**Kick-off: hose-fed firefighting drone**

Fire brigades lose time where a ladder truck can't get near a building. They want a drone that lifts a fire hose to the window and sprays from there, while pump and agent stay on the truck. We will sell it through our fire-equipment dealers, who also repair it, so wearing parts must be standard or easy to exchange. Plan for 80 a year.

**Work**
- Payload 80 kg, hanging as filled 40 mm hose; spraying height 45 m.
- At least 200 l/min with 8 bar at the nozzle. The whole water path is rated for 20 bar.
- Ten minutes in the air at full payload between battery changes.
- One failed motor, battery or supply lead may end the mission, but must not drop the aircraft.
- It works in rain and in its own drifting spray.

**Size and handling**
- Ready to fly, within 4.0 by 3.2 m, so that it starts from one traffic lane.
- For transport, within 2.7 by 1.8 m and 0.7 m high, rotors fitted.
- At most 120 kg without hose, as four firefighters lift it off the trailer.
- Two people make it ready in three minutes without tools. Batteries and hose are also changed without tools.

**Must fit**
- The brigades' hoses end in Storz 38 couplings.
- The dealers' chargers serve 108 V lithium packs.

**Money**
Dealers should be able to sell it at about €70,000. That leaves us €30,000 to make one, and €25,000 for all tooling.

**Shop and suppliers**
We have saws, lathes, machining centres, a laser, a press brake, welding, printers and an assembly hall. Regular suppliers do castings, forgings, extrusions, mouldings, formed sheet, composites, rubber, coatings and circuit boards.

---

**What the hose and the jet ask for**

1. **Loads.** I budget 100 kg for the aircraft and work with 106 kg, so it takes off at 186 kg.
   - Filled 40 mm hose weighs about 1.45 kg/m, so 80 kg is 55 m.
   - A 12 mm orifice at 8 bar passes 4.4 kg/s at 39 m/s: 265 l/min and about 175 N of recoil. A 10 mm orifice would give 185 l/min, too little.
   - Landing: three times the empty weight on two feet, 3 × 106 × 9.81 / 2 = 1.56 kN a foot.

**Lifting 186 kg from one traffic lane**

2. **Eight rotors in four coaxial pairs.** Six rotors of this size in a ring, 100 mm apart, would be 3.5 m wide; the lane allows 3.2 m. Four single rotors have no partner when one fails. The price of pairs is that each lower rotor works in the upper one's wash. The pods stand at x = ±1,125 and y = ±700 mm, with 1,220 mm rotors.

3. **Drives.** Each rotor lifts 186 × 9.81 / 8 = 228 N at about 2,100 rpm and 15 N m.
   - A direct-drive outrunner of 37 rpm/V gives 0.258 N m/A: 15.5 N m at 60 A steadily, 38 N m at 150 A for three seconds.
   - On 108 V the rotors reach about 3,200 rpm, or (3,200 / 2,100)² = 2.3 times hover thrust, for 35 N m.
   - The structure is sized for the full 38 N m: 578 N a rotor, 1.16 kN a pod.

4. **Two packs of 20 Ah.** Hover takes 8 × 15 N m × 220 rad/s = 26 kW at the shafts, about 300 A. Four fifths of 40 Ah last 6.4 minutes. Two more packs add 30 kg and push the motors to 17.4 N m, above their steady rating. I keep two until the buyer has answered on five, and make them quick to change.

**Spraying past the rotors**

5. **The lance points across the body.** The discs are 1,030 mm apart along the body, but only 180 mm across it. A lance along the body would leave 90 mm each side of its axis and would need its tip at 1,925 mm to stand 190 mm beyond the discs. Across the body, 1,500 mm does the same. The lance is fixed, and the pilot aims with the aircraft. The recoil asks for a tilt of atan(175 / 1,825) = 5.5°.

6. **The hose swings and turns.** The coupling's claws hang only 73 mm above the soles, so the down pipe must lie aside on the ground. Its elbow swings 76° each way on a hollow stainless spindle. Below it, a stem turns on an acetal washer. In hover, hose and 20 bar together load the washer with 0.8 + 1.6 = 2.4 kN on 323 mm², 7.4 MPa; at peak thrust the hose pulls with 2 kN, and it sees 11 MPa; if the hose snags, 3.6 + 1.6 = 5.2 kN and 16 MPa. The hose hangs 40 mm off the middle: 31 N m, trimmed by moving 22 N of lift from one side to the other.

**Arms that fold without a tool**

7. **Hinged arms, not plug-in ones.** Four power wires and four thin leads enter each arm; a plug-in arm would need contacts for all of them. Each arm folds 120° back along the body. The wires lie in coils on both sides of the fold and pay out.

8. **Fold joint.** A pod's 1.16 kN at 570 mm bends the joint by 0.66 kN m. The faces bear 40 mm from the middle, so hinge pin and lever share 16.5 kN, 8.2 kN each. Both halves and the lever are milled from 7075. A cam of 5.7° draws the faces shut, and a sprung catch holds the lever. A Hall switch answers only if the arm is home and the lever shut.

9. **Arm tubes 60 × 2 mm, 7075.** The worst place is the root block's edge: 1.156 kN × 780 mm / 5,110 mm³ = 176 MPa. They are bonded, and screw tips stand in holes in case a bond fails.

**A frame from saw and laser**

10. **Ladder frame.** Two 80 × 30 × 3 mm box beams run between 3 mm decks. At peak thrust a beam sees about 130 MPa at a bolt hole near the middle. Each root block puts 0.96 kN m / 83 mm = 11.6 kN into a deck; two 6 mm spring pins, each good for 13 kN in shear, carry it without play. Each presses on 6 × 3 mm of deck with 5.8 kN, 322 MPa; 6061-T6 yields in bearing at about 386 MPa. A moulded carbon shell would be lighter, but its tools would take the €25,000.

11. **Legs.** Four welded Vs of 25 × 3 mm tube stand on rubber-shod feet. The lower discs pass about 85 mm from the outer cross tubes' ends, at the same height.

**Power from two packs**

12. **Two channels.** Each pack has its own socket, 500 A fuse, contactor and 12 V converter, and feeds bus bars at both ends. One pack alone can give 20 × 20 = 400 A, and its socket carries 350 A. The whole hover takes 300 A, and 315 A with 6 kg more, which packs of 15 C and sockets of 300 A would miss by 15 A. A 100 A fuse protects each controller. The stop button opens both contactors with no processor between.

13. **Signals.** A hub board at each end serves the arms' leads; flight controller and sensors plug in. The flight controller sits on 16 Hz mounts, against 70 Hz from the blades in hover.

**Making**

- Box beams, tubes and PVC cable ducts: sawn and drilled. Leg parts are coped, welded, then painted.
- Decks, rail, pads and covers: laser-cut plate, tapped where a nut can't be reached.
- Tray, lid, partitions, pod channels and camera hanger: 5052 sheet, laser-cut and bent, which asks for bend radii near the thickness and open corners.
- Root blocks, pod rings, fold halves, levers, saddles and elbow: milled.
- Pins, posts and water fittings: turned. The down pipe comes from one bar, as the hose bends it and a weld would be its weak place.
- Hoods and chins: vacuum-formed ABS, with 8° of draft or more on their flat sides. At 160 each a year, cheap forming tools suit.
- Handles and pod caps: small injection mouldings with 0.6° of draft or more. Battery guides: printed PA12.
- Seals, rubber beds, bungs, thrust washer and terminal guard: cut from sheet. Bus bars: laser-cut copper, tinned. Lid hooks: bent stainless sheet.
- Bought: motors, controllers, rotors, packs, contactors, flight controller, radio, radar, gimbal camera, hinges, couplings, O-rings.

**Assembly and service**

1. Lay beams, cross beams and arm roots on the lower decks, which already carry bus bars and hub boards.
2. Bolt on the upper decks; drill and drive the spring pins.
3. Build the belly aside (tray, power channels, lance, swivel, camera) and bolt it under.
4. Fit chins, legs, hoods and handles.
5. Hang the finished arms and set each latch's eccentric.
6. Join the power leads through four service windows. The arms' thin leads plug into the hub boards, so the hoods come off once more for them.
7. Fit packs and lid, then rotors and hose.

To change an arm, its wires must also be cut free of the sealed root. Packs lift out after three hooks and the lid.

**Check against the brief**

- Payload 80 kg: to be tested. The mean is 15 of 15.5 N m, but the off-centre hose, the jet and the wash may take some motors above it. The torque of each rotor is to be worked out; past 15.5 N m, stronger motors are needed.
- Height 45 m: to be tested. That length of filled hose weighs 65 kg and asks for a mean of 13.8 N m a motor.
- Flow: 265 l/min by calculation; to be tested. So is the throw.
- 20 bar: to be tested on every water path.
- Ten minutes at full payload: missed, 6.4 minutes. Ten are reached with about 30 kg of hose, less what diodes, release and legs add. For the buyer: with 10 kg allowed for heavier parts, five packs should last 80 Ah / 443 A = 10.8 minutes, to be tested, but need a larger bay, channels for 443 A and motors for 19.4 N m, and bring it to 106 + 45 + 10 = 161 kg; may the crew lift it with the packs out?
- One pack lost or trunk broken: to be tested, at 300 A through one channel. If diodes, release and legs add 6 kg, it becomes 300 × (192 / 186)^1.5 = 315 A, within the socket's 350 A. A shorted trunk: missed. The bus bars join the channels, so both 500 A fuses would blow. Each plus trunk needs a blocking diode at its bus bar, for 315 / 2 = 158 A and the peaks, so that a short takes only one channel; cooling and the motors' braking current are to be worked out.
- One motor lost at full payload: to be tested. Six rotors would carry it at 20 N m each, above their steady rating, so it must come down at once. How long they bear the 78 A, and whether that covers a descent from 45 m, is to be worked out.
- Rain and spray: to be tested. The motors are open, and rated IP35.
- Flight size: met, 3.47 by 2.81 m with the lance, where 4.0 by 3.2 m are allowed.
- Transport size: met, 2.43 by 1.56 m and 0.60 m high, within 2.7 by 1.8 by 0.7 m. The crew must strap the blades.
- 120 kg: estimated 100 to 106 kg, without the diodes, hose release and heavier legs; to be weighed. If they add more than 6 kg, the mean at full payload passes the motors' 15.5 N m.
- No tools: met for arms, packs and hose. Three minutes: to be tested.
- Storz 38: met, by the adapter under the swivel.
- 108 V: the packs' nominal voltage fits. Whether the chargers stop at the full voltage of 28 cells, and fit the packs' contacts, is to be asked of the buyer.
- Wearing parts: met for rotors, O-rings and rubber shoes; missed for the arms' wires, which are sealed in. Slit bungs and the lock sensor must be clamped instead of glued, to let them out whole; their tightness is to be tested.
- Cost: not costed. Quotes are needed, to set against €30,000 for one aircraft and €25,000 for all tooling, including that of hoods, chins, handles and pod caps. Sawn and laser-cut frame parts, formed hoods and bought drives serve it.
- Landing: the legs should bear about 0.6 m/s, an estimate for a drop test. No tie joins left and right feet, and welding softens the 6061. 0.6 m/s is a fall of only 18 mm: stronger, heavier legs must suit the landing after a lost motor, whose speed is to be worked out.
- The hose can't be released in flight, a risk if it snags. Under the swivel it needs a release that the pilot can open at 8 × 578 − 106 × 9.81 = 3.6 kN and 20 bar, but not by accident. Its height, and how the hose falls clear of people, are to be worked out.

**Not yet in the model below**

- Holding up its release: trunk diodes, hose release, stronger legs, slit bungs, clamped lock sensors, and the buyer's answer on five packs.

design.py (build123d, millimetres) builds the pieces and their assembly, and ends with product, the parts list, where each made piece names the folder of its shop programs. Its other words: bodies: what moves as one, the first standing still; joins: how the copies of a body hold; joints: a tree, each at 0 in the pose drawn; stops: copies that meet at the end of a range; cables: drawn only; order: each copy with the way it comes from, and how far; show: about six seconds of the product at work; stands: false if it is held, hung or bolted down; yearly: how many are made in a year; spec: the ratings, loads, sizes and flows of such a product; drives: what moves each axis; tools: tool points with their payload; balances: it walks, flies, swims or balances. Part 1 of 4:

FILE: design.py
"""Hose-fed firefighting drone: a coaxial X8 with folding arms, hovering with its hose hanging to the ground."""

import math
from collections import defaultdict, namedtuple
from functools import cache

from build123d import *


# The aircraft's own origin is the middle of the frame, level with the arms; x runs along the body, y along the lance.
GEAR_H = 425  # arms above the soles
HOVER = 1200  # soles above the ground
POD_X, POD_Y = 1125, 700
ARM_ANGLE = 43  # from the body's axis
FOLD_TO_POD = 570

# Frame
BEAM_W, BEAM_H, BEAM_WALL, BEAM_R = 30, 80, 3, 1
BEAM_Y, BEAM_L = 165, 960
FRAME_Y, FRAME_Z = BEAM_Y + BEAM_W / 2, BEAM_H / 2
SPACER_D, SPACER_HOLE, SPACER_WALL, SPACER_L = {6: 12, 8: 14}, {6: 12.2, 8: 14.5}, 2.5, BEAM_H - BEAM_WALL  # by bolt: tubes that keep it from crushing a beam
BAY_X, BAY_Y = 265, BEAM_Y - BEAM_W / 2  # battery bay
BULKHEAD_X, BULKHEAD_L, BULKHEAD_BOLT = BAY_X + BEAM_W / 2, 244, 95
NOSE_BEAM_X, NOSE_BEAM_L, NOSE_BEAM_BOLT = 615, 330, 60
DECK_T = 3
DECK_Z = FRAME_Z + DECK_T
DECK_EDGE = [(BAY_X, FRAME_Y, 3), (490, FRAME_Y, 20), (520, 196, 20), (575, 196, 20), (632, 168, 20), (705, 75, 20)]
DECK_WINDOW = (92, 104, 12)  # over the hub board
SERVICE_AT, SERVICE_WINDOW = (387, 83), (72, 115, 4)  # over the power terminals
COVER, COVER_T, COVER_SCREW, GASKET_T, GASKET_SQUEEZE = (88, 135, 6), 2, (30, 63.5), 1.5, 0.25
SHEAR_PIN_D, SHEAR_PIN_WALL, BEAM_PINS_X, BLOCK_PIN_L = 6, 1.2, (349, 440), 16  # ISO 8752: they take the arms' bending from block to deck to beam without play
PIN_PROUD, PIN_ROOM_D = 2, 7  # their chamfered ends stand clear of the decks, in holes of gear pad, hood and chin
BEAM_PIN_L = BEAM_H + 2 * (DECK_T + PIN_PROUD)
DRAIN_D, DECK_DRAINS_X = 6, (303, 492)
PAD_BOLTS_X, END_BOLT_X = (300, 398), 466
TRAY_T, TRAY_R, TRAY_Z, TRAY_RELIEF = 2, 2, -75, 6
TRAY_BOLTS_X = (-220, -60, 60, 220)
FLOOR_Z = TRAY_Z + TRAY_T
GLAND_X, GLAND_Z, GLAND_HOLE = 40, -57, 12.2
PARTITION_X, PARTITION_T, PARTITION_LIP, PARTITION_TOP = 52, 3, 29, 55
PARTITION_Y, PARTITION_NOTCH_Y, PARTITION_NOTCH_Z = 142, 120, -32
PARTITION_SCREW_X, PARTITION_SCREWS_Y = 38, (-132, -80, 0, 80, 132)
GUIDE_W, GUIDE_T, GUIDE_L, GUIDE_LEAD, GUIDE_Y, GUIDE_PLAY, GUIDE_SCREWS_Z, GUIDE_SEAT = 14, 8, 76, 16, 35, 0.3, (-24, 12), 3.8
DUCT_W, DUCT_H, DUCT_WALL, DUCT_FROM, DUCT_TO, DUCT_Z = 25, 50, 2, 70, 296, -5
DUCT_SCREWS_X = (110, 256)
GUARD_T, GUARD_X, GUARD_END, GUARD_WAIST, GUARD_SCREW = 3, 50, (36, 170), (20, 37), (24, 160)
GUARD_WASHER_T = 0.8  # large washers cover the guard's wide holes, in which it grows with heat

# Arms: u runs outward from the fold, v toward its hinge, w is upright
TUBE_D, TUBE_WALL, TUBE_SEAT = 60, 2, 60.2
BLOCK_A, BLOCK_B, BLOCK_R = 80, 70, 4  # bar for root blocks and pod rings
ROOT_FROM, ROOT_L = -310, 100
ROOT_U = ROOT_FROM + ROOT_L / 2
ROOT_SCREW_U, ROOT_SCREW_V = 38, 27
COLLAR_D, COLLAR_T = 80, 20
SLEEVE_D, SLEEVE_FLAT, SLEEVE_L, TUBE_STOP, CABLE_BORE = 70, 34.5, 76, 16, 50
SLEEVE_SCREW, SLEEVE_SCREW_U = 4, 58
FOLD_RANGE, LATCH_RANGE = 120, 116.4
HINGE_V, EAR_R, SLOT_V, EAR_BLEND, HEEL_L = 50, 10, 37, 11, 20  # hinge and latch of the fold
TONGUE_W, FORK_W, EAR_V = 24, 25.1, 64
STOW_D, STOW_HOLE, STOW_R, STOW_ANGLE, STOW_TIP, STOW_PULL = 5, 5.2, 16, 30, 6, 80  # the pin that holds a folded arm, and stands behind an open one's heel
FOLD_PIN_D, FOLD_PIN_PLAY, FOLD_PIN_HEAD, FOLD_PIN_HEAD_H, FOLD_PIN_AF, FOLD_PIN_THREAD = 10, 0.04, 16, 6, 13, 14
BUSH_D, BUSH_L, BUSH_FLANGE, BUSH_WALL = 12, 12, 18, 1
LATCH_V, LATCH_U, LATCH_EAR_W, LATCH_SLOT_W, PIVOT_D, PIVOT_HOLE, PIVOT_L, PIVOT_THREAD = 52, 10, 21.6, 6.2, 8, 8.03, 45, 11
ECCENTRIC_D, ECCENTRICITY, LATCH_PRELOAD = 9, 0.4, 0.03  # the latch pin is turned until the lever shuts hard, and locked by its nut
CATCH_U, CATCH_HOLE, CATCH_TRAVEL = 30, 4.5, 4
LEVER_T, LEVER_HEEL, LEVER_IN, LEVER_BACK, LEVER_TIP, LEVER_SLOT, CAM_RISE = 12, 9, 41, 70, 125, 9.2, 2
LEVER_BELLY = 78  # behind the cam slot, where the latch's pull bends the lever
RAMP_D, RAMP_ANGLE, RAMP_DEPTH, RAMP_X = 12, 28, 4.4, 39  # lifts the catch as the lever shuts
FACE_SEAL_D, FACE_SEAL_W, FACE_SEAL_DEPTH = 60, 2.5, 1.55
SENSOR_D, SENSOR_L, SENSOR_U, SENSOR_V, MAGNET_D, MAGNET_H = 6.5, 14, 35, 39, 4, 3
BUNG_D, BUNG_T, COIL_R, CORE_R, PAIR_D, BUS_D, THIN_D = 56.6, 10, 16, 5.5, 6.5, 4, 3  # an arm's wires, and the bungs that seal and anchor them

# Pods: u from the rotor axis
RING_T, RINGS_U, RING_SCREW_W = 20, (-280, -180, -60), 22
CHANNEL_T, CHANNEL_R, CHANNEL_FROM, CHANNEL_TO, CHANNEL_GAP = 3, 3, -290, 48, 0.5
POD_W, POD_V = BLOCK_B / 2 + CHANNEL_T, BLOCK_A / 2 + CHANNEL_T
ARM_TUBE_END = FOLD_TO_POD + RINGS_U[1] + RING_T / 2
VENTS_U, VENT_L, VENT_H, VENT_W = (-230, -120, -10), 50, 8, 14
CAP_DEPTH, CAP_T, CAP_WALL, CAP_SCREW_U, LAMP_D = 18, 3.5, 4.2, 39, 22
INSERT_D, INSERT_L, INSERT_V = 4, 4, BLOCK_A / 2 - 0.3  # M3
MOTOR_D, MOTOR_H, MOTOR_FOOT_D, MOTOR_FOOT_H, MOTOR_PCD, MOTOR_VENT = 148, 72, 96, 12, 60, 30
STATOR_R, STATOR_Z, STATOR_H, TEETH, MAGNETS = 67, 21, 28, 36, 42
BEARING_BORE, BEARING_D, BEARING_W, BEARINGS_Z = 20, 42, 12, (14, 42)  # 6004
ESC_U, ESC_L, ESC_W, ESC_H, ESC_FIN = -178, 166, 80, 50, 14
ESC_SCREW_U, ESC_SCREW_V, ESC_PLUG_U, ESC_PLUG = 66, 27, 53, (30, 38, 35)
ROTOR_R, ROTOR_PITCH = 610, 508  # 48 x 20 inch
HUB_D, HUB_H, ROTOR_PCD, PILOT_D = 64, 20, 36, 10
BLADE = [(22, 44, 16), (45, 48, 15), (80, 64, 14), (130, 90, 13), (200, 102, 12), (300, 94, 10), (420, 76, 7.5), (530, 56, 5), (590, 42, 3.5), (ROTOR_R, 26, 2.2)]  # radius, chord, thickness
CLAMP_D, CLAMP_T = 56, 4
ROTOR_Z = POD_W + MOTOR_H + HUB_H / 2
ARMS = [(1, 1), (-1, 1), (-1, -1), (1, -1)]
BLADE_ANGLES = [(46, 20), (133, 141), (46, 46), (79, 158)]  # upper and lower rotor of each arm
PARKED = [(52, 115), (162, 115), (52, 50), (162, 165)]  # the same for folding, from the arm toward its hinge: the blades then lie side by side

# Hoods, chins and handles
SHELL_SHEET, HOOD_T, CHIN_T, SHELL_GAP = 3, 2.3, 2.6, 0.3  # the walls as the sheet thins
NOSE_X, SHELL_Y, SHELL_REAR, SHELF_X, SHOULDER_U = 750, 215, 446, 434, -108
NOSE_DRAFT, SHOULDER_DRAFT, SIDE_DRAFT = 20, 35, 8
POST_D, POST_L, POST_X = 16, 60, 568
HOOD_Z, HOOD_R = DECK_Z + POST_L + HOOD_T, 22
CHIN_SPACER = 15
CHIN_Z, CHIN_R = DECK_Z + CHIN_SPACER + CHIN_T, 16
SPINE_FROM, SPINE_TO, SPINE_Y, SPINE_H = 480, 685, 70, 8  # stiffening bead
CUFF_FROM, CUFF_TO, CUFF_END, CUFF_RADII = -215, -88, -98, (58, 33)
SHELF_SCREW, CHIN_SCREW = (440.5, 110), (675, 45)
CHEEK_T, CHEEK_SQUEEZE = 10, 2  # closes the shells beside the beams
HANDLE_X, HANDLE_Z, HANDLE_W, HANDLE_GRIP, HANDLE_FOOT, HANDLE_WALL, DRAFT = PAD_BOLTS_X[1], 172, 22, 18, 5, 3, 0.6  # an opening of 114 by 48 for the hand
LIMITER_D, LIMITER_BORE = 10, 6.4  # takes the frame bolt's pull off the handle's foot

# Battery lid
LID_T, LID_R, LID_Z, LID_X, LID_SLOPE, LID_RELIEF = 2, 2, 110, 266, 42, 5
HINGES_X, HINGE_Z, LEAF_SCREW, LEAF_L, LEAF_T, BARREL_D = (-150, 150), 41.5, 18, 60, 7, 16
HINGE_PIN_D, HINGE_SPLIT = 8, 37.2
LID_RANGE, HOOK_RANGE = 183.8, 338.7
HOOKS_X, HOOK_Z, HOOK_L, HOOK_T, HOOK_HEAD, HOOK_HUB, HOOK_TAIL, HOOK_TAB = (-235, 0, 235), 12, 46, 2, 13, 9, 38, 14
STUD_D, STUD_L, WASHER_T = 8, 4.2, 1.6
PIVOT_FLANGE, PIVOT_FLANGE_T, PIVOT_H, PIVOT_BORE, PIVOT_WASHER_T = 14, 1.4, 5.8, 5.3, 1.2
SEAL_W, SEAL_T, END_SEAL_T, END_LIFT, LID_PAD, LID_PAD_T = 8, 4.5, 3, 2, (20, 80), 7  # soft closed-cell EPDM, 15 kPa at a quarter's squeeze: 60 N shut the lid
BED_W, BED_T = 20, 5

# Landing gear
CROSS_D, CROSS_L, CROSS_Z, KNEE_X = 30, 416, -120, 470
LEG_D, LEG_WALL, GEAR_WALL, TIE_D, TIE_Y, GEAR_POST_D, GEAR_POST_Y = 25, 3, 2, 20, 192, 22, 145
FOOT_D, FOOT_WALL, FOOT_L, FOOT_Y, FOOT_SPREAD = 32, 4, 122, 238, 50
FERRULE_D, FERRULE_DEPTH, FERRULE_END = 46, 17, 4  # the rubber cushions the landing
FOOT_Z, FOOT_X = FERRULE_D / 2 - GEAR_H, NOSE_BEAM_X - FOOT_SPREAD / 2
BRACE_ANGLE, PAD_T, PAD_W, PAD_END, VENT_D = 30, 8, 32, 12, 3
BRACE_L = (-DECK_Z - PAD_T - CROSS_Z) / math.sin(math.radians(BRACE_ANGLE))
OUTER_LEG = Vector(0, BEAM_Y - FOOT_Y, CROSS_Z - FOOT_Z)  # from the foot up to the cross tube
INNER_LEG = OUTER_LEG + Vector(KNEE_X - NOSE_BEAM_X + FOOT_SPREAD, 0, 0)
LEG_RAKE = math.degrees(math.asin(-INNER_LEG.X / INNER_LEG.length))

# Lance, hose and camera
RAIL_T, RAIL_EDGE = 6, [(50, -146, 8), (50, 146, 20), (30, 184, 20), (30, 284, 8)]
RAIL_Z = TRAY_Z - RAIL_T
PIPE_D, PIPE_WALL, WATER_BORE = 30, 2, 23
LANCE_TIP, HOSE_Y = 1500, 40
SADDLE_W, SADDLE_H, SADDLE_T, SADDLE_GAP, SADDLE_SCREW, SADDLES_Y = 56, 20, 14, 0.3, 22, (0, 80, 158, 214, 270)
LANCE_Z = RAIL_Z - SADDLE_H
PORT_D, PORT_PITCH, PORT_THREAD, PORT_DEPTH, PORT_SEAT, PORT_NECK, PORT_SEAL_L = 30, 1.5, 17, 21, 0.4, 1.2, 3  # M30 x 1.5
UNION_D, UNION_L, UNION_SOCKET, UNION_AF, UNION_NOSE = 36, 24, 9, 32, 15
ELBOW_W, ELBOW_R, ELBOW_FLANK, ELBOW_DROP, ELBOW_BORE, ELBOW_PLAY, ELBOW_PORT = 48, 19.5, 15, 40, 30.06, 0.2, 36  # it swings about the lance's axis; M36 x 1.5
ELBOW_RELIEF_D, ELBOW_RELIEF_L, ELBOW_RAMP = 31, 25, 14  # keeps the port's edge off the O-ring that is pushed past it
ELBOW_L, HOSE_SWING = SADDLES_Y[1] - SADDLES_Y[0] - SADDLE_T - 2 * ELBOW_PLAY, 76.4
SPINDLE_HEAD_D, SPINDLE_HEAD_L, SPINDLE_L, SPINDLE_BORE, SPINDLE_NOTCH, SPINDLE_GROOVE_D, SPINDLE_GROOVE = 38, 26, 97, 20, (20, 3), 26.7, 23
SPINDLE_Y = SADDLES_Y[1] + SADDLE_T / 2  # the back of its head
DOWN_PIPE_D, DOWN_COLLAR_D, DOWN_COLLAR_L, DOWN_PIPE_AF = 35, 44, 12, 41
NOZZLE_L, NOZZLE_TIP_D, NOZZLE_CONE, NOZZLE_AF, NOZZLE_FLATS, ORIFICE = 55, 20, 38, 27, 29, 12
SWIVEL_Z = -240
SWIVEL_D, SWIVEL_L, SWIVEL_HEAD, SWIVEL_THREAD, SWIVEL_BORE, SWIVEL_AF = 56, 36, 19, 50, 32, 50
STEM_COLLAR_D, STEM_COLLAR_T, STEM_PLAY, STEM_GROOVE_D, STEM_GROOVE_W, STEM_GROOVES = 47, 3.7, 0.1, 28.7, 2.65, (4.5, 10.5)
THRUST_T, NUT_LIP, NUT_BORE = 1.5, 7, 42.4
TAIL_NECK_D, TAIL_NECK_L, TAIL_AF, TAIL_FLATS, TAIL_L, TAIL_THREAD, TAIL_PITCH = 38.5, 26, 36, 17, 41, 41.9, 25.4 / 11  # G1 1/4
STORZ_D, STORZ_H, STORZ_BOSS_D, STORZ_BORE, STORZ_TAIL, STORZ_CLAWS = 78, 18, 52, 32, 38, 51  # Storz 38
HOSE_BORE, HOSE_D, HOSE_SLEEVE_D = 40, 45, 50
SWIVEL_RELIEF, FOLD_PIN_RELIEF = (47.6, 3), (6.2, 2)  # diameter and width
NUT_ROOM = SWIVEL_L - SWIVEL_HEAD + STEM_COLLAR_T + THRUST_T + 0.3
TAIL_Z = SWIVEL_Z - SWIVEL_HEAD - NUT_ROOM + THRUST_T
STORZ_Z = TAIL_Z - TAIL_NECK_L - 2 * STORZ_H  # where the two halves meet
HOSE_TOP = STORZ_Z - STORZ_H
LANCE_FROM = SPINDLE_Y + SPINDLE_HEAD_L + UNION_L - UNION_SOCKET
LANCE_L = LANCE_TIP - NOZZLE_L - UNION_L + UNION_SOCKET - LANCE_FROM
DOWN_PIPE_L = LANCE_Z - ELBOW_DROP - SWIVEL_Z
CAMERA_Y, CAMERA_Z, CAMERA_R = (SADDLES_Y[-2] + SADDLES_Y[-1]) / 2, -258, 31
HANGER_T, HANGER_Z, HANGER_IN, HANGER_OUT, HANGER_SCREW = 2, -152, 19, 38, 18
RADAR, RADAR_SCREW = (70, 22, 40), 22

# Electrics
BATTERY, BATTERY_X = (203, 246, 170), 160
SOCKET, SOCKET_TOP, SOCKET_SCREW_Y, SOCKET_SCREW_Z = (30, 70, 46), 75, 20, 38
BLADE_Y, POWER_BLADE, BLADE_POCKET, SIGNAL_POCKET, POCKET_DEPTH = 16, (18, 3, 22), (24, 11), (20, 6), 30  # the blades end 8 under the rim of pockets that no finger enters
CONTACTOR_Y, CONTACTOR_H, CONTACTOR_STUD, CONTACTOR_SCREW = -120, 50, 14, (23, 18)
MAIN_FUSE, BRANCH_FUSE, LUG_T = (42, 20, 8), (30, 12, 6), 2  # pitch, width, screw
INLET_Y, LANE_Y = CONTACTOR_Y + CONTACTOR_STUD + MAIN_FUSE[0], CONTACTOR_STUD - CONTACTOR_Y
CONVERTER_Y, CONVERTER, CONVERTER_SCREW = -26, (52, 48, 25), (20, 18)
BAR_W, BAR_T, BAR_L, BAR_POST_Y = 20, 5, 284, 105
MINUS_BAR, PLUS_BAR = (358, 40), (386, 20)  # x and height of the insulators
BRANCH_POST, BRANCH_TURN, PLUS_LUGS_Y, MINUS_LUGS_Y = (PLUS_BAR[0] + BRANCH_FUSE[0], PLUS_BAR[1] + BAR_T), 25, (36, 66), (51, 81)
INSULATORS = {PLUS_BAR[1]: 6, BRANCH_POST[1]: 6, MINUS_BAR[1]: 6, CONTACTOR_H: 8}  # thread, by height
HUB_X, HUB_BOARD, HUB_CORNER, HUB_SCREW, HUB_SPACER = 550, (90, 100, 1.6), 3, (39, 44), 10
HUB_PLUGS = {"power": (-38, -17), "battery": (-38, -31), "link": (-37, -2), "payload": (-37, 16), "antenna": (38, 18), "avionics": (37, -3), "throttle": (37, -22)}
ARM_PLUGS_X, ARM_PLUGS_Y, PLUG_H = (21, 5, -9, -23), 43, 6  # two controllers, lamp, lock sensor
AVIONICS_X, DAMPER, DAMPER_H, DAMPER_WAIST = 665, (23, 42), 15, 7  # gel of 0.5 N/mm: 16 Hz, against blades that pass at 50 to 110
ANTENNA, ANTENNA_D, ANTENNA_H = (560, 85), 28, 42
STOP_X, STOP_HOLE = 408, 16.2
COIL_FROM, COIL_TWISTS = ROOT_FROM + 40, (810, 1080)  # an arm's wires are set in a coil on both sides of its fold: they pay out 170, folding takes 130, and they spring back
LOCK_COIL_R, LOCK_TWIST = 8, 1890  # the lock sensor's lead, inside the others
LUGS = {10: (11, 26, 6.8, 4.8, 9, LUG_T), 25: (14, 34, 9, 7, 13, LUG_T), 50: (18.5, 46, 12.4, 9.8, 18, 2.6)}  # by mm2: palm, length, tube, bore, barrel, thickness
INSULATOR_D, INSULATOR_STUD, AVIONICS, STOP_TRAVEL = 24, 8, (60, 96, 22), 4

PITCH = {3: 0.5, 4: 0.7, 5: 0.8, 6: 1, 8: 1.25}
CORE = {3: 2.5, 4: 3.3, 5: 4.2, 6: 5, 8: 6.8}
CLEAR = {3: 3.4, 4: 4.5, 5: 5.5, 6: 6.6, 8: 9}
CLINCH = {4: (5.4, 7.9, 2), 5: (6.4, 8.7, 2), 6: (8.7, 11, 4)}  # self-clinching nuts: hole, body, height
X, Y, Z = Vector(1, 0, 0), Vector(0, 1, 0), Vector(0, 0, 1)
BOTH = (1, -1)
FOUR = [(a, b) for a in BOTH for b in BOTH]
ON, UNDER = (Align.CENTER, Align.CENTER, Align.MIN), (Align.CENTER, Align.CENTER, Align.MAX)
OUTWARD = X.rotate(Axis.Z, ARM_ANGLE)
FOLD = Vector(POD_X, POD_Y) - OUTWARD * FOLD_TO_POD

Drilled = namedtuple("Drilled", "at way d depth thread", defaults=[0])  # way: out of the mouth; thread: tapped depth


def on_arm(u, v=0, side=1):
    """Where a place on an arm lies over the deck."""
    p = FOLD + OUTWARD * u + OUTWARD.rotate(Axis.Z, 90) * v
    return p.X, side * p.Y


def facing(at, way):
    return Plane(Vector(at), z_dir=way).location


def outline(corners):
    """A face through corners (x, y) or (x, y, radius)."""
    points, arcs = [Vector(c[0], c[1]) for c in corners], []
    for k, (p, corner) in enumerate(zip(points, corners)):
        r = corner[2] if len(corner) > 2 else 0
        a, b = (points[k - 1] - p).normalized(), (points[(k + 1) % len(points)] - p).normalized()
        half = math.radians(a.get_angle(b)) / 2
        arcs.append((p + a * r / math.tan(half), p + (a + b).normalized() * (r / math.sin(half) - r), p + b * r / math.tan(half)) if r else (p,))
    edges = []
    for arc, following in zip(arcs, arcs[1:] + arcs[:1]):
        if len(arc) == 3:
            edges.append(Edge.make_three_point_arc(*arc))
        if (following[0] - arc[-1]).length > 1e-6:
            edges.append(Edge.make_line(arc[-1], following[0]))
    face = Face(Wire(edges))
    return face if face.normal_at().Z > 0 else -face


def mirrored(corners, across="x"):
    """The corners, and their mirror image on the way back."""
    sx, sy = (-1, 1) if across == "y" else (1, -1)
    return corners + [(sx * c[0], sy * c[1], *c[2:]) for c in reversed(corners)]


def drilled(holes):
    """The room that drills and taps leave."""
    tools = []
    for hole in holes:
        down = Plane(Vector(hole.at), z_dir=-Vector(hole.way))
        tools.append(Solid.make_cylinder(hole.d / 2, hole.thread or hole.depth, down))
        if 0 < hole.thread < hole.depth:
            tools.append(Solid.make_cylinder(CORE[hole.d] / 2, hole.depth, down))
    return tools


def through(spots, d, t, tapped=False):
    """Holes through a plate that lies on z = 0."""
    return [Drilled((x, y, t), Z, d, t, t * tapped) for x, y in spots]


def turned(corners):
    """A solid of revolution about z through corners (radius, z)."""
    with BuildPart(mode=Mode.PRIVATE) as piece:
        with BuildSketch(Plane.XZ):
            add(outline(corners))
        revolve(axis=Axis.Z)
    return piece.part


def tube(d, wall, length):
    with BuildPart(mode=Mode.PRIVATE) as piece:
        with BuildSketch():
            Circle(d / 2)
            Circle(d / 2 - wall, mode=Mode.SUBTRACT)
        extrude(amount=length)
    return piece.part


def box_section(w, h, wall, length):
    """Box tube along x, about the origin."""
    with BuildPart(mode=Mode.PRIVATE) as piece:
        with BuildSketch(Plane.YZ):
            RectangleRounded(w, h, BEAM_R)
            Rectangle(w - 2 * wall, h - 2 * wall, mode=Mode.SUBTRACT)
        extrude(amount=length / 2, both=True)
    return piece.part


# Frame

LEAF_SCREWS_X = [x + s * LEAF_SCREW for x in HINGES_X for s in BOTH]


def upright_holes(spots, bolt):
    """The bolt's spacer drops in through the top wall and stands on the bottom one."""
    return [Drilled((x, 0, FRAME_Z * s), Z * s, d, BEAM_WALL) for x in spots for s, d in ((1, SPACER_HOLE[bolt]), (-1, CLEAR[bolt]))]


def beam_nuts(side):
    """Thread, and x and z, of the nuts that are pressed into a side beam's outer wall, through holes in the inner one."""
    return (5, [(x, HOOK_Z) for x in HOOKS_X]) if side < 0 else (6, [(x, HINGE_Z - LEAF_SCREW) for x in LEAF_SCREWS_X])


SIDE_BOLTS_X = [*TRAY_BOLTS_X, *(s * x for x in (*PAD_BOLTS_X, END_BOLT_X) for s in BOTH)]


def side_beam_holes(side):
    """side: -1 for the beam with the lid's hooks, 1 for the one with its hinges."""
    holes, (nut, spots) = upright_holes(SIDE_BOLTS_X, 6), beam_nuts(side)
    holes += [Drilled((s * x, -side * BEAM_W / 2, DUCT_Z), Y * -side, 3, BEAM_WALL, BEAM_WALL) for x in DUCT_SCREWS_X for s in BOTH]
    holes += [Drilled((a * x, 0, s * FRAME_Z), Z * s, SHEAR_PIN_D, BEAM_WALL) for x in BEAM_PINS_X for a, s in FOUR]
    holes += [Drilled((s * GUARD_SCREW[0], side * (GUARD_SCREW[1] - BEAM_Y), FRAME_Z), Z, 3, BEAM_WALL, BEAM_WALL) for s in BOTH]
    return holes + [Drilled((x, s * BEAM_W / 2, z), Y * s, d, BEAM_WALL) for x, z in spots for s, d in ((side, CLINCH[nut][0]), (-side, CLINCH[nut][1] + 1))]


def make_side_beam(side):
    with BuildPart() as beam:
        add(box_section(BEAM_W, BEAM_H, BEAM_WALL, BEAM_L))
        add(drilled(side_beam_holes(side)), mode=Mode.SUBTRACT)
    return beam.part


BULKHEAD_HOLES = upright_holes([s * BULKHEAD_BOLT for s in BOTH], 6) + [Drilled((s * GUIDE_Y, BEAM_W / 2, z), Y, 4, BEAM_WALL, BEAM_WALL) for z in GUIDE_SCREWS_Z for s in BOTH]
NOSE_BEAM_HOLES = upright_holes([s * NOSE_BEAM_BOLT for s in BOTH], 6) + upright_holes([s * GEAR_POST_Y for s in BOTH], 8)


def make_bulkhead():
    with BuildPart() as beam:
        add(box_section(BEAM_W, BEAM_H, BEAM_WALL, BULKHEAD_L))
        add(drilled(BULKHEAD_HOLES), mode=Mode.SUBTRACT)
    return beam.part


def make_nose_beam():
    with BuildPart() as beam:
        add(box_section(BEAM_W, BEAM_H, BEAM_WALL, NOSE_BEAM_L))
        add(drilled(NOSE_BEAM_HOLES), mode=Mode.SUBTRACT)
    return beam.part


def make_beam_spacer(bolt):
    return tube(SPACER_D[bolt], SPACER_WALL, SPACER_L)


def pair(x, y):
    return [(x, y), (x, -y)]


def grid(x, y, about=(0, 0)):
    return [(about[0] + a * x, about[1] + b * y) for a, b in FOUR]


ROOT_SCREWS = [on_arm(ROOT_U + a * ROOT_SCREW_U, b * ROOT_SCREW_V, s) for a, b in FOUR for s in BOTH]
ROOT_PINS = pair(*on_arm(ROOT_U))
BLOCK_PINS = [on_arm(ROOT_U, b * ROOT_SCREW_V, s) for b, s in FOUR]
BEAM_PINS = [p for x in BEAM_PINS_X for p in pair(x, BEAM_Y)]
PAD_BOLTS = [p for x in PAD_BOLTS_X for p in pair(x, BEAM_Y)]
CROSS_BOLTS = pair(BULKHEAD_X, BULKHEAD_BOLT) + pair(NOSE_BEAM_X, NOSE_BEAM_BOLT)
END_BOLTS, GEAR_BOLTS = pair(END_BOLT_X, BEAM_Y), pair(NOSE_BEAM_X, GEAR_POST_Y)
BRANCH_FEET = [p for y in PLUS_LUGS_Y for p in pair(BRANCH_POST[0], y)]
BAR_FEET = pair(MINUS_BAR[0], BAR_POST_Y) + pair(PLUS_BAR[0], BAR_POST_Y) + BRANCH_FEET
COVER_SCREWS = [p for at in pair(*SERVICE_AT) for p in grid(*COVER_SCREW, at)]
DECK_HOLES = through(ROOT_SCREWS + PAD_BOLTS + CROSS_BOLTS + END_BOLTS, CLEAR[6], DECK_T) + through(ROOT_PINS, CLEAR[5], DECK_T) + through(GEAR_BOLTS, CLEAR[8], DECK_T)
UPPER_NUTS = {4: pair(*SHELF_SCREW) + grid(*DAMPER, (AVIONICS_X, 0))}
LOWER_NUTS = {4: pair(*SHELF_SCREW) + pair(*CHIN_SCREW), 6: BAR_FEET}
UPPER_NUT_HOLES, LOWER_NUT_HOLES = ([hole for d, spots in nuts.items() for hole in through(spots, CLINCH[d][0], DECK_T)] for nuts in (UPPER_NUTS, LOWER_NUTS))
DECK_PIN_HOLES = through(BLOCK_PINS + BEAM_PINS, SHEAR_PIN_D, DECK_T)
UPPER_DRILLED = UPPER_NUT_HOLES + DECK_PIN_HOLES + through(COVER_SCREWS, 3, DECK_T, True)
LOWER_DRILLED = LOWER_NUT_HOLES + DECK_PIN_HOLES + through(grid(*HUB_SCREW, (HUB_X, 0)), 3, DECK_T, True)
UPPER_DECK_HOLES = DECK_HOLES + through(pair(POST_X, BEAM_Y), CLEAR[6], DECK_T) + through([ANTENNA], CLEAR[5], DECK_T) + through([(STOP_X, 0)], STOP_HOLE, DECK_T) + UPPER_DRILLED
LOWER_DECK_HOLES = DECK_HOLES + through([(x, 0) for x in DECK_DRAINS_X], DRAIN_D, DECK_T) + LOWER_DRILLED


def make_upper_deck():
    with BuildPart() as deck:
        with BuildSketch():
            add(outline(mirrored(DECK_EDGE)))
            with Locations((HUB_X, 0)):
                RectangleRounded(*DECK_WINDOW, mode=Mode.SUBTRACT)
            with Locations(*pair(*SERVICE_AT)):
                RectangleRounded(*SERVICE_WINDOW, mode=Mode.SUBTRACT)
        extrude(amount=DECK_T)
        add(drilled(UPPER_DECK_HOLES), mode=Mode.SUBTRACT)
    return deck.part


def make_lower_deck():
    with BuildPart() as deck:
        with BuildSketch():
            add(outline(mirrored(DECK_EDGE)))
        extrude(amount=DECK_T)
        add(drilled(LOWER_DECK_HOLES), mode=Mode.SUBTRACT)
    return deck.part


def cover_plate(t):
    with BuildPart(mode=Mode.PRIVATE) as plate:
        with BuildSketch():
            RectangleRounded(*COVER)
            with Locations(*grid(*COVER_SCREW)):
                Circle(CLEAR[3] / 2, mode=Mode.SUBTRACT)
        extrude(amount=t)
    return plate.part


def make_service_cover():
    return cover_plate(COVER_T)


def make_cover_gasket():
    with BuildPart() as gasket:
        add(cover_plate(GASKET_T))
        with BuildSketch():
            RectangleRounded(*SERVICE_WINDOW)
        extrude(amount=GASKET_T, mode=Mode.SUBTRACT)
    return gasket.part


def both_heads(spots):
    return [(s * x, s * y) for s in BOTH for x, y in spots]


PARTITION_SCREWS = [(s * PARTITION_SCREW_X, y) for s in BOTH for y in PARTITION_SCREWS_Y]
CONTACTOR_SCREWS, CONVERTER_SCREWS = both_heads(grid(*CONTACTOR_SCREW, (0, CONTACTOR_Y))), both_heads(grid(*CONVERTER_SCREW, (0, CONVERTER_Y)))
INLET_FEET = pair(0, INLET_Y)
SADDLE_SCREWS = [(s * SADDLE_SCREW, y) for y in SADDLES_Y for s in BOTH]
TRAY_FLOOR_HOLES = through(PARTITION_SCREWS + CONTACTOR_SCREWS, CLEAR[5], TRAY_T) + through(CONVERTER_SCREWS, CLEAR[4], TRAY_T) + through(INLET_FEET, CLEAR[8], TRAY_T)
TRAY_DRAINS = grid(BAY_X - 20, BAY_Y - 15) + both_heads([(BATTERY_X, 0)])
TRAY_H, TRAY_END_H = -FRAME_Z - TRAY_Z, -DECK_Z - TRAY_Z - 0.5


def make_battery_tray():
    t, r = TRAY_T, TRAY_R
    with BuildPart() as tray:
        with BuildSketch(Plane.YZ):  # floor, sides, and flanges under the beams
            side = [(BAY_Y, 0, r + t), (BAY_Y, TRAY_H - t, r), (FRAME_Y, TRAY_H - t), (FRAME_Y, TRAY_H), (BAY_Y - t, TRAY_H, r + t), (BAY_Y - t, t, r)]
            add(outline(mirrored(side, "y")))
        extrude(amount=BAY_X - TRAY_RELIEF, both=True)
        with BuildSketch(Plane.XZ):  # ends
            add(outline(mirrored([(BAY_X, 0, r + t), (BAY_X, TRAY_END_H), (BAY_X - t, TRAY_END_H), (BAY_X - t, t, r)], "y")))
        extrude(amount=BAY_Y - TRAY_RELIEF, both=True)
        add(drilled(TRAY_FLOOR_HOLES + through(TRAY_DRAINS, DRAIN_D, t)), mode=Mode.SUBTRACT)
        add(drilled([Drilled((x, s * BEAM_Y, TRAY_H), Z, CLEAR[6], t) for x in TRAY_BOLTS_X for s in BOTH]), mode=Mode.SUBTRACT)
        add(drilled([Drilled((s * GLAND_X, BAY_Y, GLAND_Z - TRAY_Z), Y, GLAND_HOLE, t) for s in BOTH]), mode=Mode.SUBTRACT)
    return tray.part


PARTITION_WINDOWS = [(y, -25, 2 * GUIDE_Y - GUIDE_W, 44, 10) for y in (-2 * GUIDE_Y, 0, 2 * GUIDE_Y)]  # middle, width, height, radius
PARTITION_THREADS = [Drilled((PARTITION_X + PARTITION_T, s * GUIDE_Y, z - FLOOR_Z), X, 4, PARTITION_T, PARTITION_T) for z in GUIDE_SCREWS_Z for s in BOTH]


def bent_partition():
    t, top, back = PARTITION_T, PARTITION_TOP - FLOOR_Z, PARTITION_X + PARTITION_T
    notch = PARTITION_NOTCH_Z - FLOOR_Z
    with BuildPart() as partition:
        with BuildSketch(Plane.XZ):
            add(outline([(PARTITION_LIP, 0), (back, 0, 2 * t), (back, top), (PARTITION_X, top), (PARTITION_X, t, t), (PARTITION_LIP, t)]))
        extrude(amount=PARTITION_Y, both=True)
        with BuildSketch(Plane.YZ):
            add(outline(mirrored([(PARTITION_Y, 0), (PARTITION_Y, notch, 4), (PARTITION_NOTCH_Y, notch, 6), (PARTITION_NOTCH_Y, top, 8)], "y")))
            for y, z, *window in PARTITION_WINDOWS:
                with Locations((y, z - FLOOR_Z)):
                    RectangleRounded(*window, mode=Mode.SUBTRACT)
            with Locations(*[(s * SOCKET_SCREW_Y, SOCKET_SCREW_Z - FLOOR_Z) for s in BOTH]):
                Circle(CLEAR[5] / 2, mode=Mode.SUBTRACT)
        extrude(amount=back, mode=Mode.INTERSECT)
        add(drilled(through([(PARTITION_SCREW_X, y) for y in PARTITION_SCREWS_Y], CLEAR[5], t)), mode=Mode.SUBTRACT)
    return partition.part


def make_partition():
    """Carries the hose's weight out to the tray's sides, a battery socket and two guides."""
    with BuildPart() as partition:
        add(bent_partition())
        add(drilled(PARTITION_THREADS), mode=Mode.SUBTRACT)
    return partition.part


def make_battery_guide():
    """Four of these centre a pack before its contacts meet, and take its side loads; y is upright."""
    half, lead = GUIDE_W / 2, FRAME_Z - GUIDE_LEAD
    with BuildPart() as guide:
        with BuildSketch():
            add(outline(mirrored([(half, FRAME_Z - GUIDE_L, 2), (half, lead, 10), (half - 4, FRAME_Z, 2)], "y")))
        extrude(amount=GUIDE_T)
        split(bisect_by=Plane((0, lead, GUIDE_T), z_dir=Z.rotate(Axis.X, -17)), keep=Keep.BOTTOM)
        with Locations(*[(0, z, GUIDE_T) for z in GUIDE_SCREWS_Z]):
            CounterBoreHole(CLEAR[4] / 2, 4, GUIDE_T - GUIDE_SEAT)
    return guide.part


DUCT_X = (DUCT_FROM + DUCT_TO) / 2
DUCT_HOLES = [Drilled((x - DUCT_X, s * DUCT_W / 2, 0), Y * s, d, DUCT_WALL) for x in DUCT_SCREWS_X for s, d in ((1, CLEAR[3]), (-1, 7))]


def make_cable_duct():
    with BuildPart() as duct:
        add(box_section(DUCT_W, DUCT_H, DUCT_WALL, DUCT_TO - DUCT_FROM))
        add(drilled(DUCT_HOLES), mode=Mode.SUBTRACT)
    return duct.part


def make_terminal_guard():
    """Keeps hands off the fuses and contactors between the batteries."""
    (waist, socket), (narrow, end) = GUARD_WAIST, GUARD_END
    with BuildPart() as guard:
        with BuildSketch():
            add(outline(mirrored(mirrored([(narrow, end, 4), (narrow, BAY_Y - 2, 2), (GUARD_X, BAY_Y - 2, 4), (GUARD_X, socket, 4), (waist, socket, 2)]), "y")))
        extrude(amount=GUARD_T)
        add(drilled(through(grid(*GUARD_SCREW), CLEAR[4], GUARD_T)), mode=Mode.SUBTRACT)
    return guard.part


# Arms

ROOT_BLOCK_HOLES = [Drilled((a * ROOT_SCREW_U, b * ROOT_SCREW_V, s * BLOCK_A / 2), Z * s, 6, 17.5, 15) for a, b in FOUR for s in BOTH]
ROOT_BLOCK_HOLES += [Drilled((0, 0, s * BLOCK_A / 2), Z * s, 5, 11, 11) for s in BOTH]
ROOT_BLOCK_HOLES += [Drilled((0, b * ROOT_SCREW_V, s * BLOCK_A / 2), Z * s, SHEAR_PIN_D, BLOCK_PIN_L - DECK_T + 0.5) for b, s in FOUR]
RING_HOLES = [Drilled((0, s * BLOCK_A / 2, a * RING_SCREW_W), Y * s, 5, 12.5, 10.5) for a, s in FOUR]
RING_HOLES += [Drilled((0, 0, s * BLOCK_B / 2), Z * s, 5, 6, 6) for s in BOTH]


def tube_block(wide, high, length, holes):
    with BuildPart() as block:
        with BuildSketch(Plane.YZ):
            RectangleRounded(wide, high, BLOCK_R)
            Circle(TUBE_SEAT / 2, mode=Mode.SUBTRACT)
        extrude(amount=length / 2, both=True)
        chamfer(block.edges().filter_by(GeomType.CIRCLE).filter_by(lambda e: e.radius > BLOCK_R + 1), 0.5)
        add(drilled(holes), mode=Mode.SUBTRACT)
    return block.part


def make_root_block():
    return tube_block(BLOCK_B, BLOCK_A, ROOT_L, ROOT_BLOCK_HOLES)


def make_pod_ring():
    return tube_block(BLOCK_A, BLOCK_B, RING_T, RING_HOLES)


def tube_pins(sleeve_u, block_u):
    """Screws' tips stand in these holes, in case a bond fails."""
    return [Drilled((u, 0, s * TUBE_D / 2), Z * s, d + 0.2, 2 * TUBE_WALL) for u, d in ((sleeve_u, SLEEVE_SCREW), (block_u, 5)) for s in BOTH]


STUB_HOLES, ARM_TUBE_HOLES = tube_pins(-SLEEVE_SCREW_U, ROOT_U), tube_pins(SLEEVE_SCREW_U, FOLD_TO_POD + RINGS_U[0])
ARM_TUBE_HOLES.append(Drilled((SENSOR_U, -TUBE_D / 2, 0), -Y, SENSOR_D + 0.5, 2 * TUBE_WALL))


def make_stub_tube():
    with BuildPart() as stub:
        with Locations(facing((ROOT_FROM, 0, 0), X)):
            add(tube(TUBE_D, TUBE_WALL, -ROOT_FROM - TUBE_STOP))
        add(drilled(STUB_HOLES), mode=Mode.SUBTRACT)
    return stub.part


def make_arm_tube():
    with BuildPart() as arm:
        with Locations(facing((TUBE_STOP, 0, 0), X)):
            add(tube(TUBE_D, TUBE_WALL, ARM_TUBE_END - TUBE_STOP))
        add(drilled(ARM_TUBE_HOLES), mode=Mode.SUBTRACT)
    return arm.part


PAIR_ANGLES = (45, 135, 225, 315)
CORES = {"upper bus": (BUS_D, 180), "lower bus": (BUS_D, 0), "lamp": (THIN_D, 270), "lock": (THIN_D, 90)}  # diameter, and angle at which they enter an arm


def bung_holes(cores, r, twist):
    wires = [(PAIR_D, COIL_R, angle) for angle in PAIR_ANGLES] + [(CORES[name][0], r, CORES[name][1] + twist) for name in cores]
    return [Drilled(tuple(X.rotate(Axis.Z, angle) * radius + Z * BUNG_T), Z, d, BUNG_T) for d, radius, angle in wires]


ROOT_BUNG_HOLES, POD_BUNG_HOLES = bung_holes(CORES, CORE_R, 0), bung_holes(["upper bus", "lower bus", "lamp"], COIL_R, sum(COIL_TWISTS))


def bung(holes):
    """The wires are bedded in its holes with sealant."""
    with BuildPart() as disc:
        Cylinder(BUNG_D / 2, BUNG_T, align=ON)
        add(drilled(holes), mode=Mode.SUBTRACT)
    return disc.part


def make_root_bung():
    return bung(ROOT_BUNG_HOLES)


def make_pod_bung():
    return bung(POD_BUNG_HOLES)


def collar_section(d, latch=False, tongue=False, fork=False):
    """Across the fold: a round collar with its ears."""
    with BuildSketch(mode=Mode.PRIVATE) as section:
        Circle(d / 2)
        if d == SLEEVE_D:
            Rectangle(d, 2 * SLEEVE_FLAT, mode=Mode.INTERSECT)  # flats for the screw heads
        if latch:
            Rectangle(LATCH_V + EAR_R, 2 * LATCH_EAR_W, align=(Align.MAX, Align.CENTER))
        if tongue:
            Rectangle(HINGE_V + HEEL_L + EAR_R, 2 * TONGUE_W, align=(Align.MIN, Align.CENTER))
        if fork:
            Rectangle(EAR_V, d, align=(Align.MIN, Align.CENTER))
        if roots := [v for v in section.vertices() if abs(math.hypot(v.X, v.Y) - d / 2) < 0.01 and min(abs(abs(v.Y) - w) for w in (LATCH_EAR_W, TONGUE_W)) < 0.01]:
            fillet(roots, EAR_BLEND)
    return section.sketch


def fold_plan(way, latch_l):
    """Seen from above: the rounded ears of the half whose sleeve points that way."""
    hinge, latch, far, sleeve = EAR_V, -LATCH_V - EAR_R, way * SLEEVE_L, SLEEVE_D / 2 + 1
    ear = [(-way * EAR_R, hinge, EAR_R)]
    if way > 0:  # the tongue's heel lands on the fork's floor when the arm is folded
        floor, along = (-Y).rotate(Axis.Z, -FOLD_RANGE) * (HINGE_V - SLOT_V) + Y * HINGE_V, (-X).rotate(Axis.Z, -FOLD_RANGE)
        tip, root = floor + along * HEEL_L, floor - along * ((EAR_R + floor.X) / along.X)
        ear = [(tip.X, tip.Y, 4), (root.X, root.Y, 8)]
    return outline([(far, sleeve), (way * COLLAR_T, sleeve), (way * COLLAR_T, hinge, 6), *ear, (-way * EAR_R, HINGE_V - EAR_R, 4), (0, HINGE_V - EAR_R),
                    (0, latch, EAR_R), (way * latch_l, latch, EAR_R), (way * latch_l, -sleeve), (far, -sleeve)])


FOLD_HOLES = {way: [Drilled((way * SLEEVE_SCREW_U, 0, s * SLEEVE_FLAT), Z * s, SLEEVE_SCREW, 5.5, 5.5) for s in BOTH] for way in BOTH}
STOW_AT = {way: Y * HINGE_V + X.rotate(Axis.Z, STOW_ANGLE + FOLD_RANGE * (way < 0)) * STOW_R for way in BOTH}
FOLD_HOLES[-1] += [Drilled(STOW_AT[-1] + Z * s * COLLAR_D / 2, Z * s, STOW_HOLE, COLLAR_D / 2 - FORK_W) for s in BOTH]
FOLD_HOLES[1] += [Drilled(STOW_AT[1] + Z * TONGUE_W, Z, STOW_HOLE, 2 * TONGUE_W), Drilled((SENSOR_U, -SLOT_V, 0), -Y, SENSOR_D + 0.1, 13.5)]


def fold_half(way):
    """way: -1 for the half on the frame, with the hinge's fork; 1 for the half on the arm, with its tongue."""
    latch_l = COLLAR_T if way < 0 else CATCH_U + EAR_R
    with BuildPart() as half:
        extrude(Plane.YZ * collar_section(SLEEVE_D), SLEEVE_L, dir=X * way)
        extrude(Plane.YZ * collar_section(SLEEVE_D, latch=True), latch_l, dir=X * way)
        extrude(Plane.YZ * collar_section(COLLAR_D, True, way > 0, way < 0), COLLAR_T, dir=X * way)
        with Locations((0, HINGE_V - EAR_R, 0)):
            Box(2 * EAR_R, HEEL_L + 2 * EAR_R, COLLAR_D if way < 0 else 2 * TONGUE_W, align=(Align.CENTER, Align.MIN, Align.CENTER))
        extrude(fold_plan(way, latch_l), COLLAR_D, both=True, mode=Mode.INTERSECT)
        with Locations((0, -SLOT_V, 0)):  # the lever's slot
            Box(2 * SLEEVE_L, LATCH_V, 2 * LATCH_SLOT_W, align=(Align.CENTER, Align.MAX, Align.CENTER), mode=Mode.SUBTRACT)
        with Locations(facing((0, 0, 0), X * way)):
            seat, mouth = TUBE_SEAT / 2, CABLE_BORE / 2
            add(turned([(0, 0), (mouth + 2, 0), (mouth, 2), (mouth, TUBE_STOP), (seat, TUBE_STOP), (seat, SLEEVE_L - 0.5), (seat + 0.5, SLEEVE_L), (0, SLEEVE_L)]), mode=Mode.SUBTRACT)
        with Locations((way * LATCH_U, -LATCH_V, 0)):
            Cylinder(PIVOT_HOLE / 2, COLLAR_D, mode=Mode.SUBTRACT)
            if way > 0:  # the latch pin's eccentric passes through this ear
                Cylinder(FOLD_PIN_D / 2, COLLAR_D, align=ON, mode=Mode.SUBTRACT)
        with Locations((0, HINGE_V, 0)):
            Cylinder((FOLD_PIN_D if way < 0 else BUSH_D) / 2, COLLAR_D, mode=Mode.SUBTRACT)
        add(drilled(FOLD_HOLES[way]), mode=Mode.SUBTRACT)
    return half.part


def make_fold_root():
    with BuildPart() as root:
        add(fold_half(-1))
        with Locations((0, SLOT_V, 0)):  # the fork
            Box(2 * COLLAR_T, HINGE_V, 2 * FORK_W, align=(Align.CENTER, Align.MIN, Align.CENTER), mode=Mode.SUBTRACT)
        with Locations(facing((0, 0, 0), -X)):
            add(tube(FACE_SEAL_D + FACE_SEAL_W, FACE_SEAL_W, FACE_SEAL_DEPTH), mode=Mode.SUBTRACT)
    return root.part


def make_fold_socket():
    with BuildPart() as socket:
        add(fold_half(1))
        with Locations((CATCH_U, -LATCH_V, 0)):  # M8 x 1 in both ears: the catch goes in the upper one
            Cylinder(4, COLLAR_D, mode=Mode.SUBTRACT)
    return socket.part


MAGNET_SEAT = Drilled((LATCH_U + SENSOR_U, LATCH_V - LEVER_IN, 0), Y, MAGNET_D + 0.1, MAGNET_H + 0.2)  # the sensor is on the arm: it answers only if the arm is home and the lever shut
RAMP_WAY = (-Y).rotate(Axis.X, -RAMP_ANGLE)
RAMP_AT = Vector(RAMP_X, LATCH_V - LEVER_IN, LEVER_T / 2 - RAMP_DEPTH + RAMP_D / 2 / math.cos(math.radians(RAMP_ANGLE)))  # on the hollow's axis, over the lever's edge

def lever_blank():
    """Its pivot is the origin. The slot's outer wall is a cam of 5.7 degrees, which draws the arm's pin in until the faces bear, and stays shut under load."""
    cam = math.hypot(2 * LATCH_U, CAM_RISE - ECCENTRICITY) - (LEVER_SLOT - ECCENTRIC_D) / 2 - LATCH_PRELOAD
    seat = math.sqrt(cam**2 - (CAM_RISE + ECCENTRICITY) ** 2)
    inner, back, belly, tip, catch = LATCH_V - LEVER_IN, LATCH_V - LEVER_BACK, LATCH_V - LEVER_BELLY, LEVER_TIP + LATCH_U, CATCH_U + LATCH_U
    with BuildPart() as lever:
        with BuildSketch():
            add(outline([(-LEVER_HEEL, inner, 7), (catch + 12, inner, 10), (catch + 30, 4, 20), (tip, 4, 4), (tip, -6, 4), (catch + 42, -7, 30),
                         (catch, belly, 20), (LEVER_HEEL, belly, 20), (-LEVER_HEEL, back, 2)]))
            for rise in (0, CAM_RISE):
                SlotArc(CenterArc((0, rise), math.hypot(seat, rise + ECCENTRICITY), -math.degrees(math.atan((rise + ECCENTRICITY) / seat)), 66), LEVER_SLOT, mode=Mode.SUBTRACT)
            fillet([v for v in vertices() if abs(v.Y - inner) < 0.01 and 0 < v.X < catch - 5], 1.5)
            Circle(PIVOT_HOLE / 2, mode=Mode.SUBTRACT)
            with Locations((catch, 0)):
                Circle(CATCH_HOLE / 2, mode=Mode.SUBTRACT)
        extrude(amount=LEVER_T / 2, both=True)
    return lever.part


def make_latch_lever():
    with BuildPart() as lever:
        add(lever_blank())
        with Locations(*[side * facing(RAMP_AT, RAMP_WAY) for side in (Location(), Rot(0, 180, 0) * Pos(-2 * RAMP_X, 0, 0))]):  # a ramp in each face, as the lever serves both hands
            Cylinder(RAMP_D / 2, 3 * RAMP_D, mode=Mode.SUBTRACT)
        add(drilled([MAGNET_SEAT]), mode=Mode.SUBTRACT)
    return lever.part


FOLD_PIN_L = COLLAR_D + 0.1


def headed_pin(shank):
    """shank: corners (radius, z) from the head down."""
    head = FOLD_PIN_HEAD / 2
    with BuildPart(mode=Mode.PRIVATE) as pin:
        add(turned([(0, FOLD_PIN_HEAD_H), (head, FOLD_PIN_HEAD_H), (head, 0), *shank]))
        with Locations(*[(0, s * (FOLD_PIN_AF + head) / 2, 2) for s in BOTH]):
            Box(FOLD_PIN_HEAD, head, FOLD_PIN_HEAD_H, align=ON, mode=Mode.SUBTRACT)
    return pin.part


def make_fold_pin():
    r, end, (relief, wide) = (FOLD_PIN_D - FOLD_PIN_PLAY) / 2, -FOLD_PIN_L - FOLD_PIN_THREAD, FOLD_PIN_RELIEF
    return headed_pin([(r, 0), (r, 0.5 - FOLD_PIN_L), (r - 0.5, -FOLD_PIN_L), (relief / 2, -FOLD_PIN_L), (relief / 2, -FOLD_PIN_L - wide), (4, -FOLD_PIN_L - wide), (4, end + 1), (3, end), (0, end)])


ECCENTRIC_FROM, ECCENTRIC_TO = (s * LATCH_SLOT_W - LATCH_EAR_W + 0.1 for s in BOTH)
LATCH_PIN_END = -2 * LATCH_EAR_W - FOLD_PIN_THREAD + 1


def latch_pin_blank():
    r, end = (FOLD_PIN_D - FOLD_PIN_PLAY) / 2, LATCH_PIN_END
    return headed_pin([(r, 0), (r, ECCENTRIC_TO), (PIVOT_D / 2, ECCENTRIC_TO), (PIVOT_D / 2, end + 1), (PIVOT_D / 2 - 1, end), (0, end)])


def make_latch_pin():
    with BuildPart() as pin:
        add(latch_pin_blank())
        with BuildSketch(Plane.XY.offset(ECCENTRIC_TO)):
            Circle(FOLD_PIN_D)
            with Locations((0, ECCENTRICITY)):
                Circle(ECCENTRIC_D / 2, mode=Mode.SUBTRACT)
        extrude(amount=ECCENTRIC_FROM - ECCENTRIC_TO, mode=Mode.SUBTRACT)
    return pin.part


# Pods

MOTOR_SCREWS = grid(MOTOR_PCD / 2 * math.sqrt(0.5), MOTOR_PCD / 2 * math.sqrt(0.5))
ROTOR_SCREWS = grid(ROTOR_PCD / 2 * math.sqrt(0.5), ROTOR_PCD / 2 * math.sqrt(0.5))
CHANNEL_WEB_HOLES = [(p, CLEAR[6]) for p in MOTOR_SCREWS] + [(p, CLEAR[4]) for p in grid(ESC_SCREW_U, ESC_SCREW_V, (ESC_U, 0))] + [((0, 0), MOTOR_VENT), ((RINGS_U[0], 0), CLEAR[5])]
CHANNEL_SIDE_HOLES = [(u, CLEAR[5]) for u in RINGS_U] + [(CAP_SCREW_U, CLEAR[3])]
PLUG_WINDOW = (ESC_PLUG[0] + 3, ESC_PLUG[1] + 3, 4)


def make_pod_channel():
    """Two of these close round the rings; each carries a motor and its controller."""
    t, r = CHANNEL_T, CHANNEL_R
    with BuildPart() as channel:
        with BuildSketch(Plane.YZ.offset(CHANNEL_FROM)):
            add(outline(mirrored([(POD_V, POD_W, r + t), (POD_V, CHANNEL_GAP), (POD_V - t, CHANNEL_GAP), (POD_V - t, POD_W - t, r)], "y")))
        extrude(amount=CHANNEL_TO - CHANNEL_FROM)
        with BuildSketch(Plane.XY.offset(POD_W)):
            for spot, d in CHANNEL_WEB_HOLES:
                with Locations(spot):
                    Circle(d / 2)
            with Locations((ESC_U + ESC_PLUG_U, 0)):
                RectangleRounded(*PLUG_WINDOW)
        extrude(amount=-t, mode=Mode.SUBTRACT)
        with BuildSketch(Plane.XZ):
            for u, d in CHANNEL_SIDE_HOLES:
                with Locations((u, RING_SCREW_W)):
                    Circle(d / 2)
            with Locations(*[(u, VENT_W) for u in VENTS_U]):
                SlotOverall(VENT_L, VENT_H)
        extrude(amount=POD_V, both=True, mode=Mode.SUBTRACT)
    return channel.part


CAP_SPIGOT = (BLOCK_A - 0.2, BLOCK_B - 0.3)
CAP_HOLES = [Drilled((s * BLOCK_A / 2, a * RING_SCREW_W, CAP_SCREW_U - CHANNEL_TO), X * s, INSERT_D, CAP_WALL + 1) for a, s in FOUR]


def cap_head():
    with BuildPart() as head:
        with BuildSketch():
            RectangleRounded(2 * POD_V, 2 * POD_W, CHANNEL_R + CHANNEL_T)
        extrude(amount=CAP_T, taper=2)
        fillet(head.edges().group_by(Axis.Z)[-1], 2.5)
    return head.part


def cap_moulding():
    """Closes the pod and holds its lamp; its shoulder lies on z = 0."""
    wide, high = CAP_SPIGOT
    with BuildPart() as cap:
        add(cap_head())
        with BuildSketch():
            RectangleRounded(wide, high, BLOCK_R)
        extrude(amount=-CAP_DEPTH, taper=DRAFT)
        chamfer(cap.edges().group_by(Axis.Z)[0], 0.6)
        with BuildSketch(Plane.XY.offset(-CAP_DEPTH)):
            RectangleRounded(wide - 2 * CAP_WALL, high - 2 * CAP_WALL, 2)
        extrude(amount=CAP_DEPTH + CAP_T - 3, taper=DRAFT, mode=Mode.SUBTRACT)
        fillet(cap.faces().filter_by(Axis.Z).sort_by(Axis.Z)[-2].edges(), 1)
        Cylinder(LAMP_D / 2 + 0.15, CAP_T, align=ON, mode=Mode.SUBTRACT)
    return cap.part


def make_pod_cap():
    with BuildPart() as cap:
        add(cap_moulding())
        add(drilled(CAP_HOLES), mode=Mode.SUBTRACT)
    return cap.part


def make_rotor_clamp():
    with BuildPart() as clamp:
        with BuildSketch():
            Circle(CLAMP_D / 2)
            Circle(PILOT_D / 2, mode=Mode.SUBTRACT)
            with Locations(*ROTOR_SCREWS):
                Circle(CLEAR[6] / 2, mode=Mode.SUBTRACT)
        extrude(amount=CLAMP_T)
    return clamp.part


# Hoods, chins and handles


def facet(spot, heading, draft, z=0):
    return Plane((*spot, z), z_dir=X.rotate(Axis.Y, -draft).rotate(Axis.Z, heading))


def blended(facets, top, r, inset):
    """A body within the facets, all its edges rounded to r; inset gives the inside of its wall."""
    with BuildPart(mode=Mode.PRIVATE) as body:
        with Locations((NOSE_BEAM_X, 0, top - r)):
            Box(NOSE_X, NOSE_X, top + 20, align=UNDER)
        for plane in facets:
            split(bisect_by=plane.offset(-r), keep=Keep.BOTTOM)
        offset(amount=r - inset, kind=Kind.ARC)
    return body.part


@cache
def shell_form(top, r, wall, inset):
    sides = [facet((0, s * SHELL_Y), s * 90, SIDE_DRAFT) for s in BOTH]
    shoulders = [facet(on_arm(SHOULDER_U, 0, s), s * ARM_ANGLE, SHOULDER_DRAFT) for s in BOTH]
    with BuildPart(mode=Mode.PRIVATE) as form:
        add(blended([facet((NOSE_X, 0), 0, NOSE_DRAFT), facet((SHELL_REAR, 0), 180, SIDE_DRAFT), *shoulders, *sides], top, r, inset))
        add(blended([facet((SHELF_X - 30, 0), 180, SIDE_DRAFT), facet((SHELF_X + 60, 0), 0, SIDE_DRAFT), *sides], DECK_Z + wall, 8, inset))  # shelf on the deck
        for s in BOTH:  # cuffs round the arms
            with Locations(facing((*on_arm(CUFF_FROM, 0, s), 0), X.rotate(Axis.Z, s * ARM_ANGLE))):
                Cone(CUFF_RADII[0] - inset, CUFF_RADII[1] - inset, CUFF_TO - CUFF_FROM, align=ON)
            split(bisect_by=facet(on_arm(CUFF_TO, 0, s), s * ARM_ANGLE, SIDE_DRAFT).offset(-inset), keep=Keep.BOTTOM)
        if top == HOOD_Z:
            ends = [facet((SPINE_FROM, 0), 180, 45, top), facet((SPINE_TO, 0), 0, 65, top)]
            flanks = [facet((SPINE_FROM, s * SPINE_Y), s * 82, 50, top) for s in BOTH]
            add(blended(ends + flanks, top + SPINE_H, 12, inset) & Solid.make_box(NOSE_X, NOSE_X, 2 * SPINE_H, Plane((0, -NOSE_X / 2, top - 2 * wall - inset))))
    return form.part


def shell(top, r, wall, holes):
    with BuildPart() as skin:
        add(shell_form(top, r, wall, 0))
        add(shell_form(top, r, wall, wall), mode=Mode.SUBTRACT)
        split(bisect_by=Plane.XY.offset(SHELL_GAP))
        split(bisect_by=Plane.YZ.offset(SHELF_X))
        for s in BOTH:
            split(bisect_by=facet(on_arm(CUFF_END, 0, s), s * ARM_ANGLE, 0), keep=Keep.BOTTOM)
        add(drilled(holes), mode=Mode.SUBTRACT)
    return skin.part
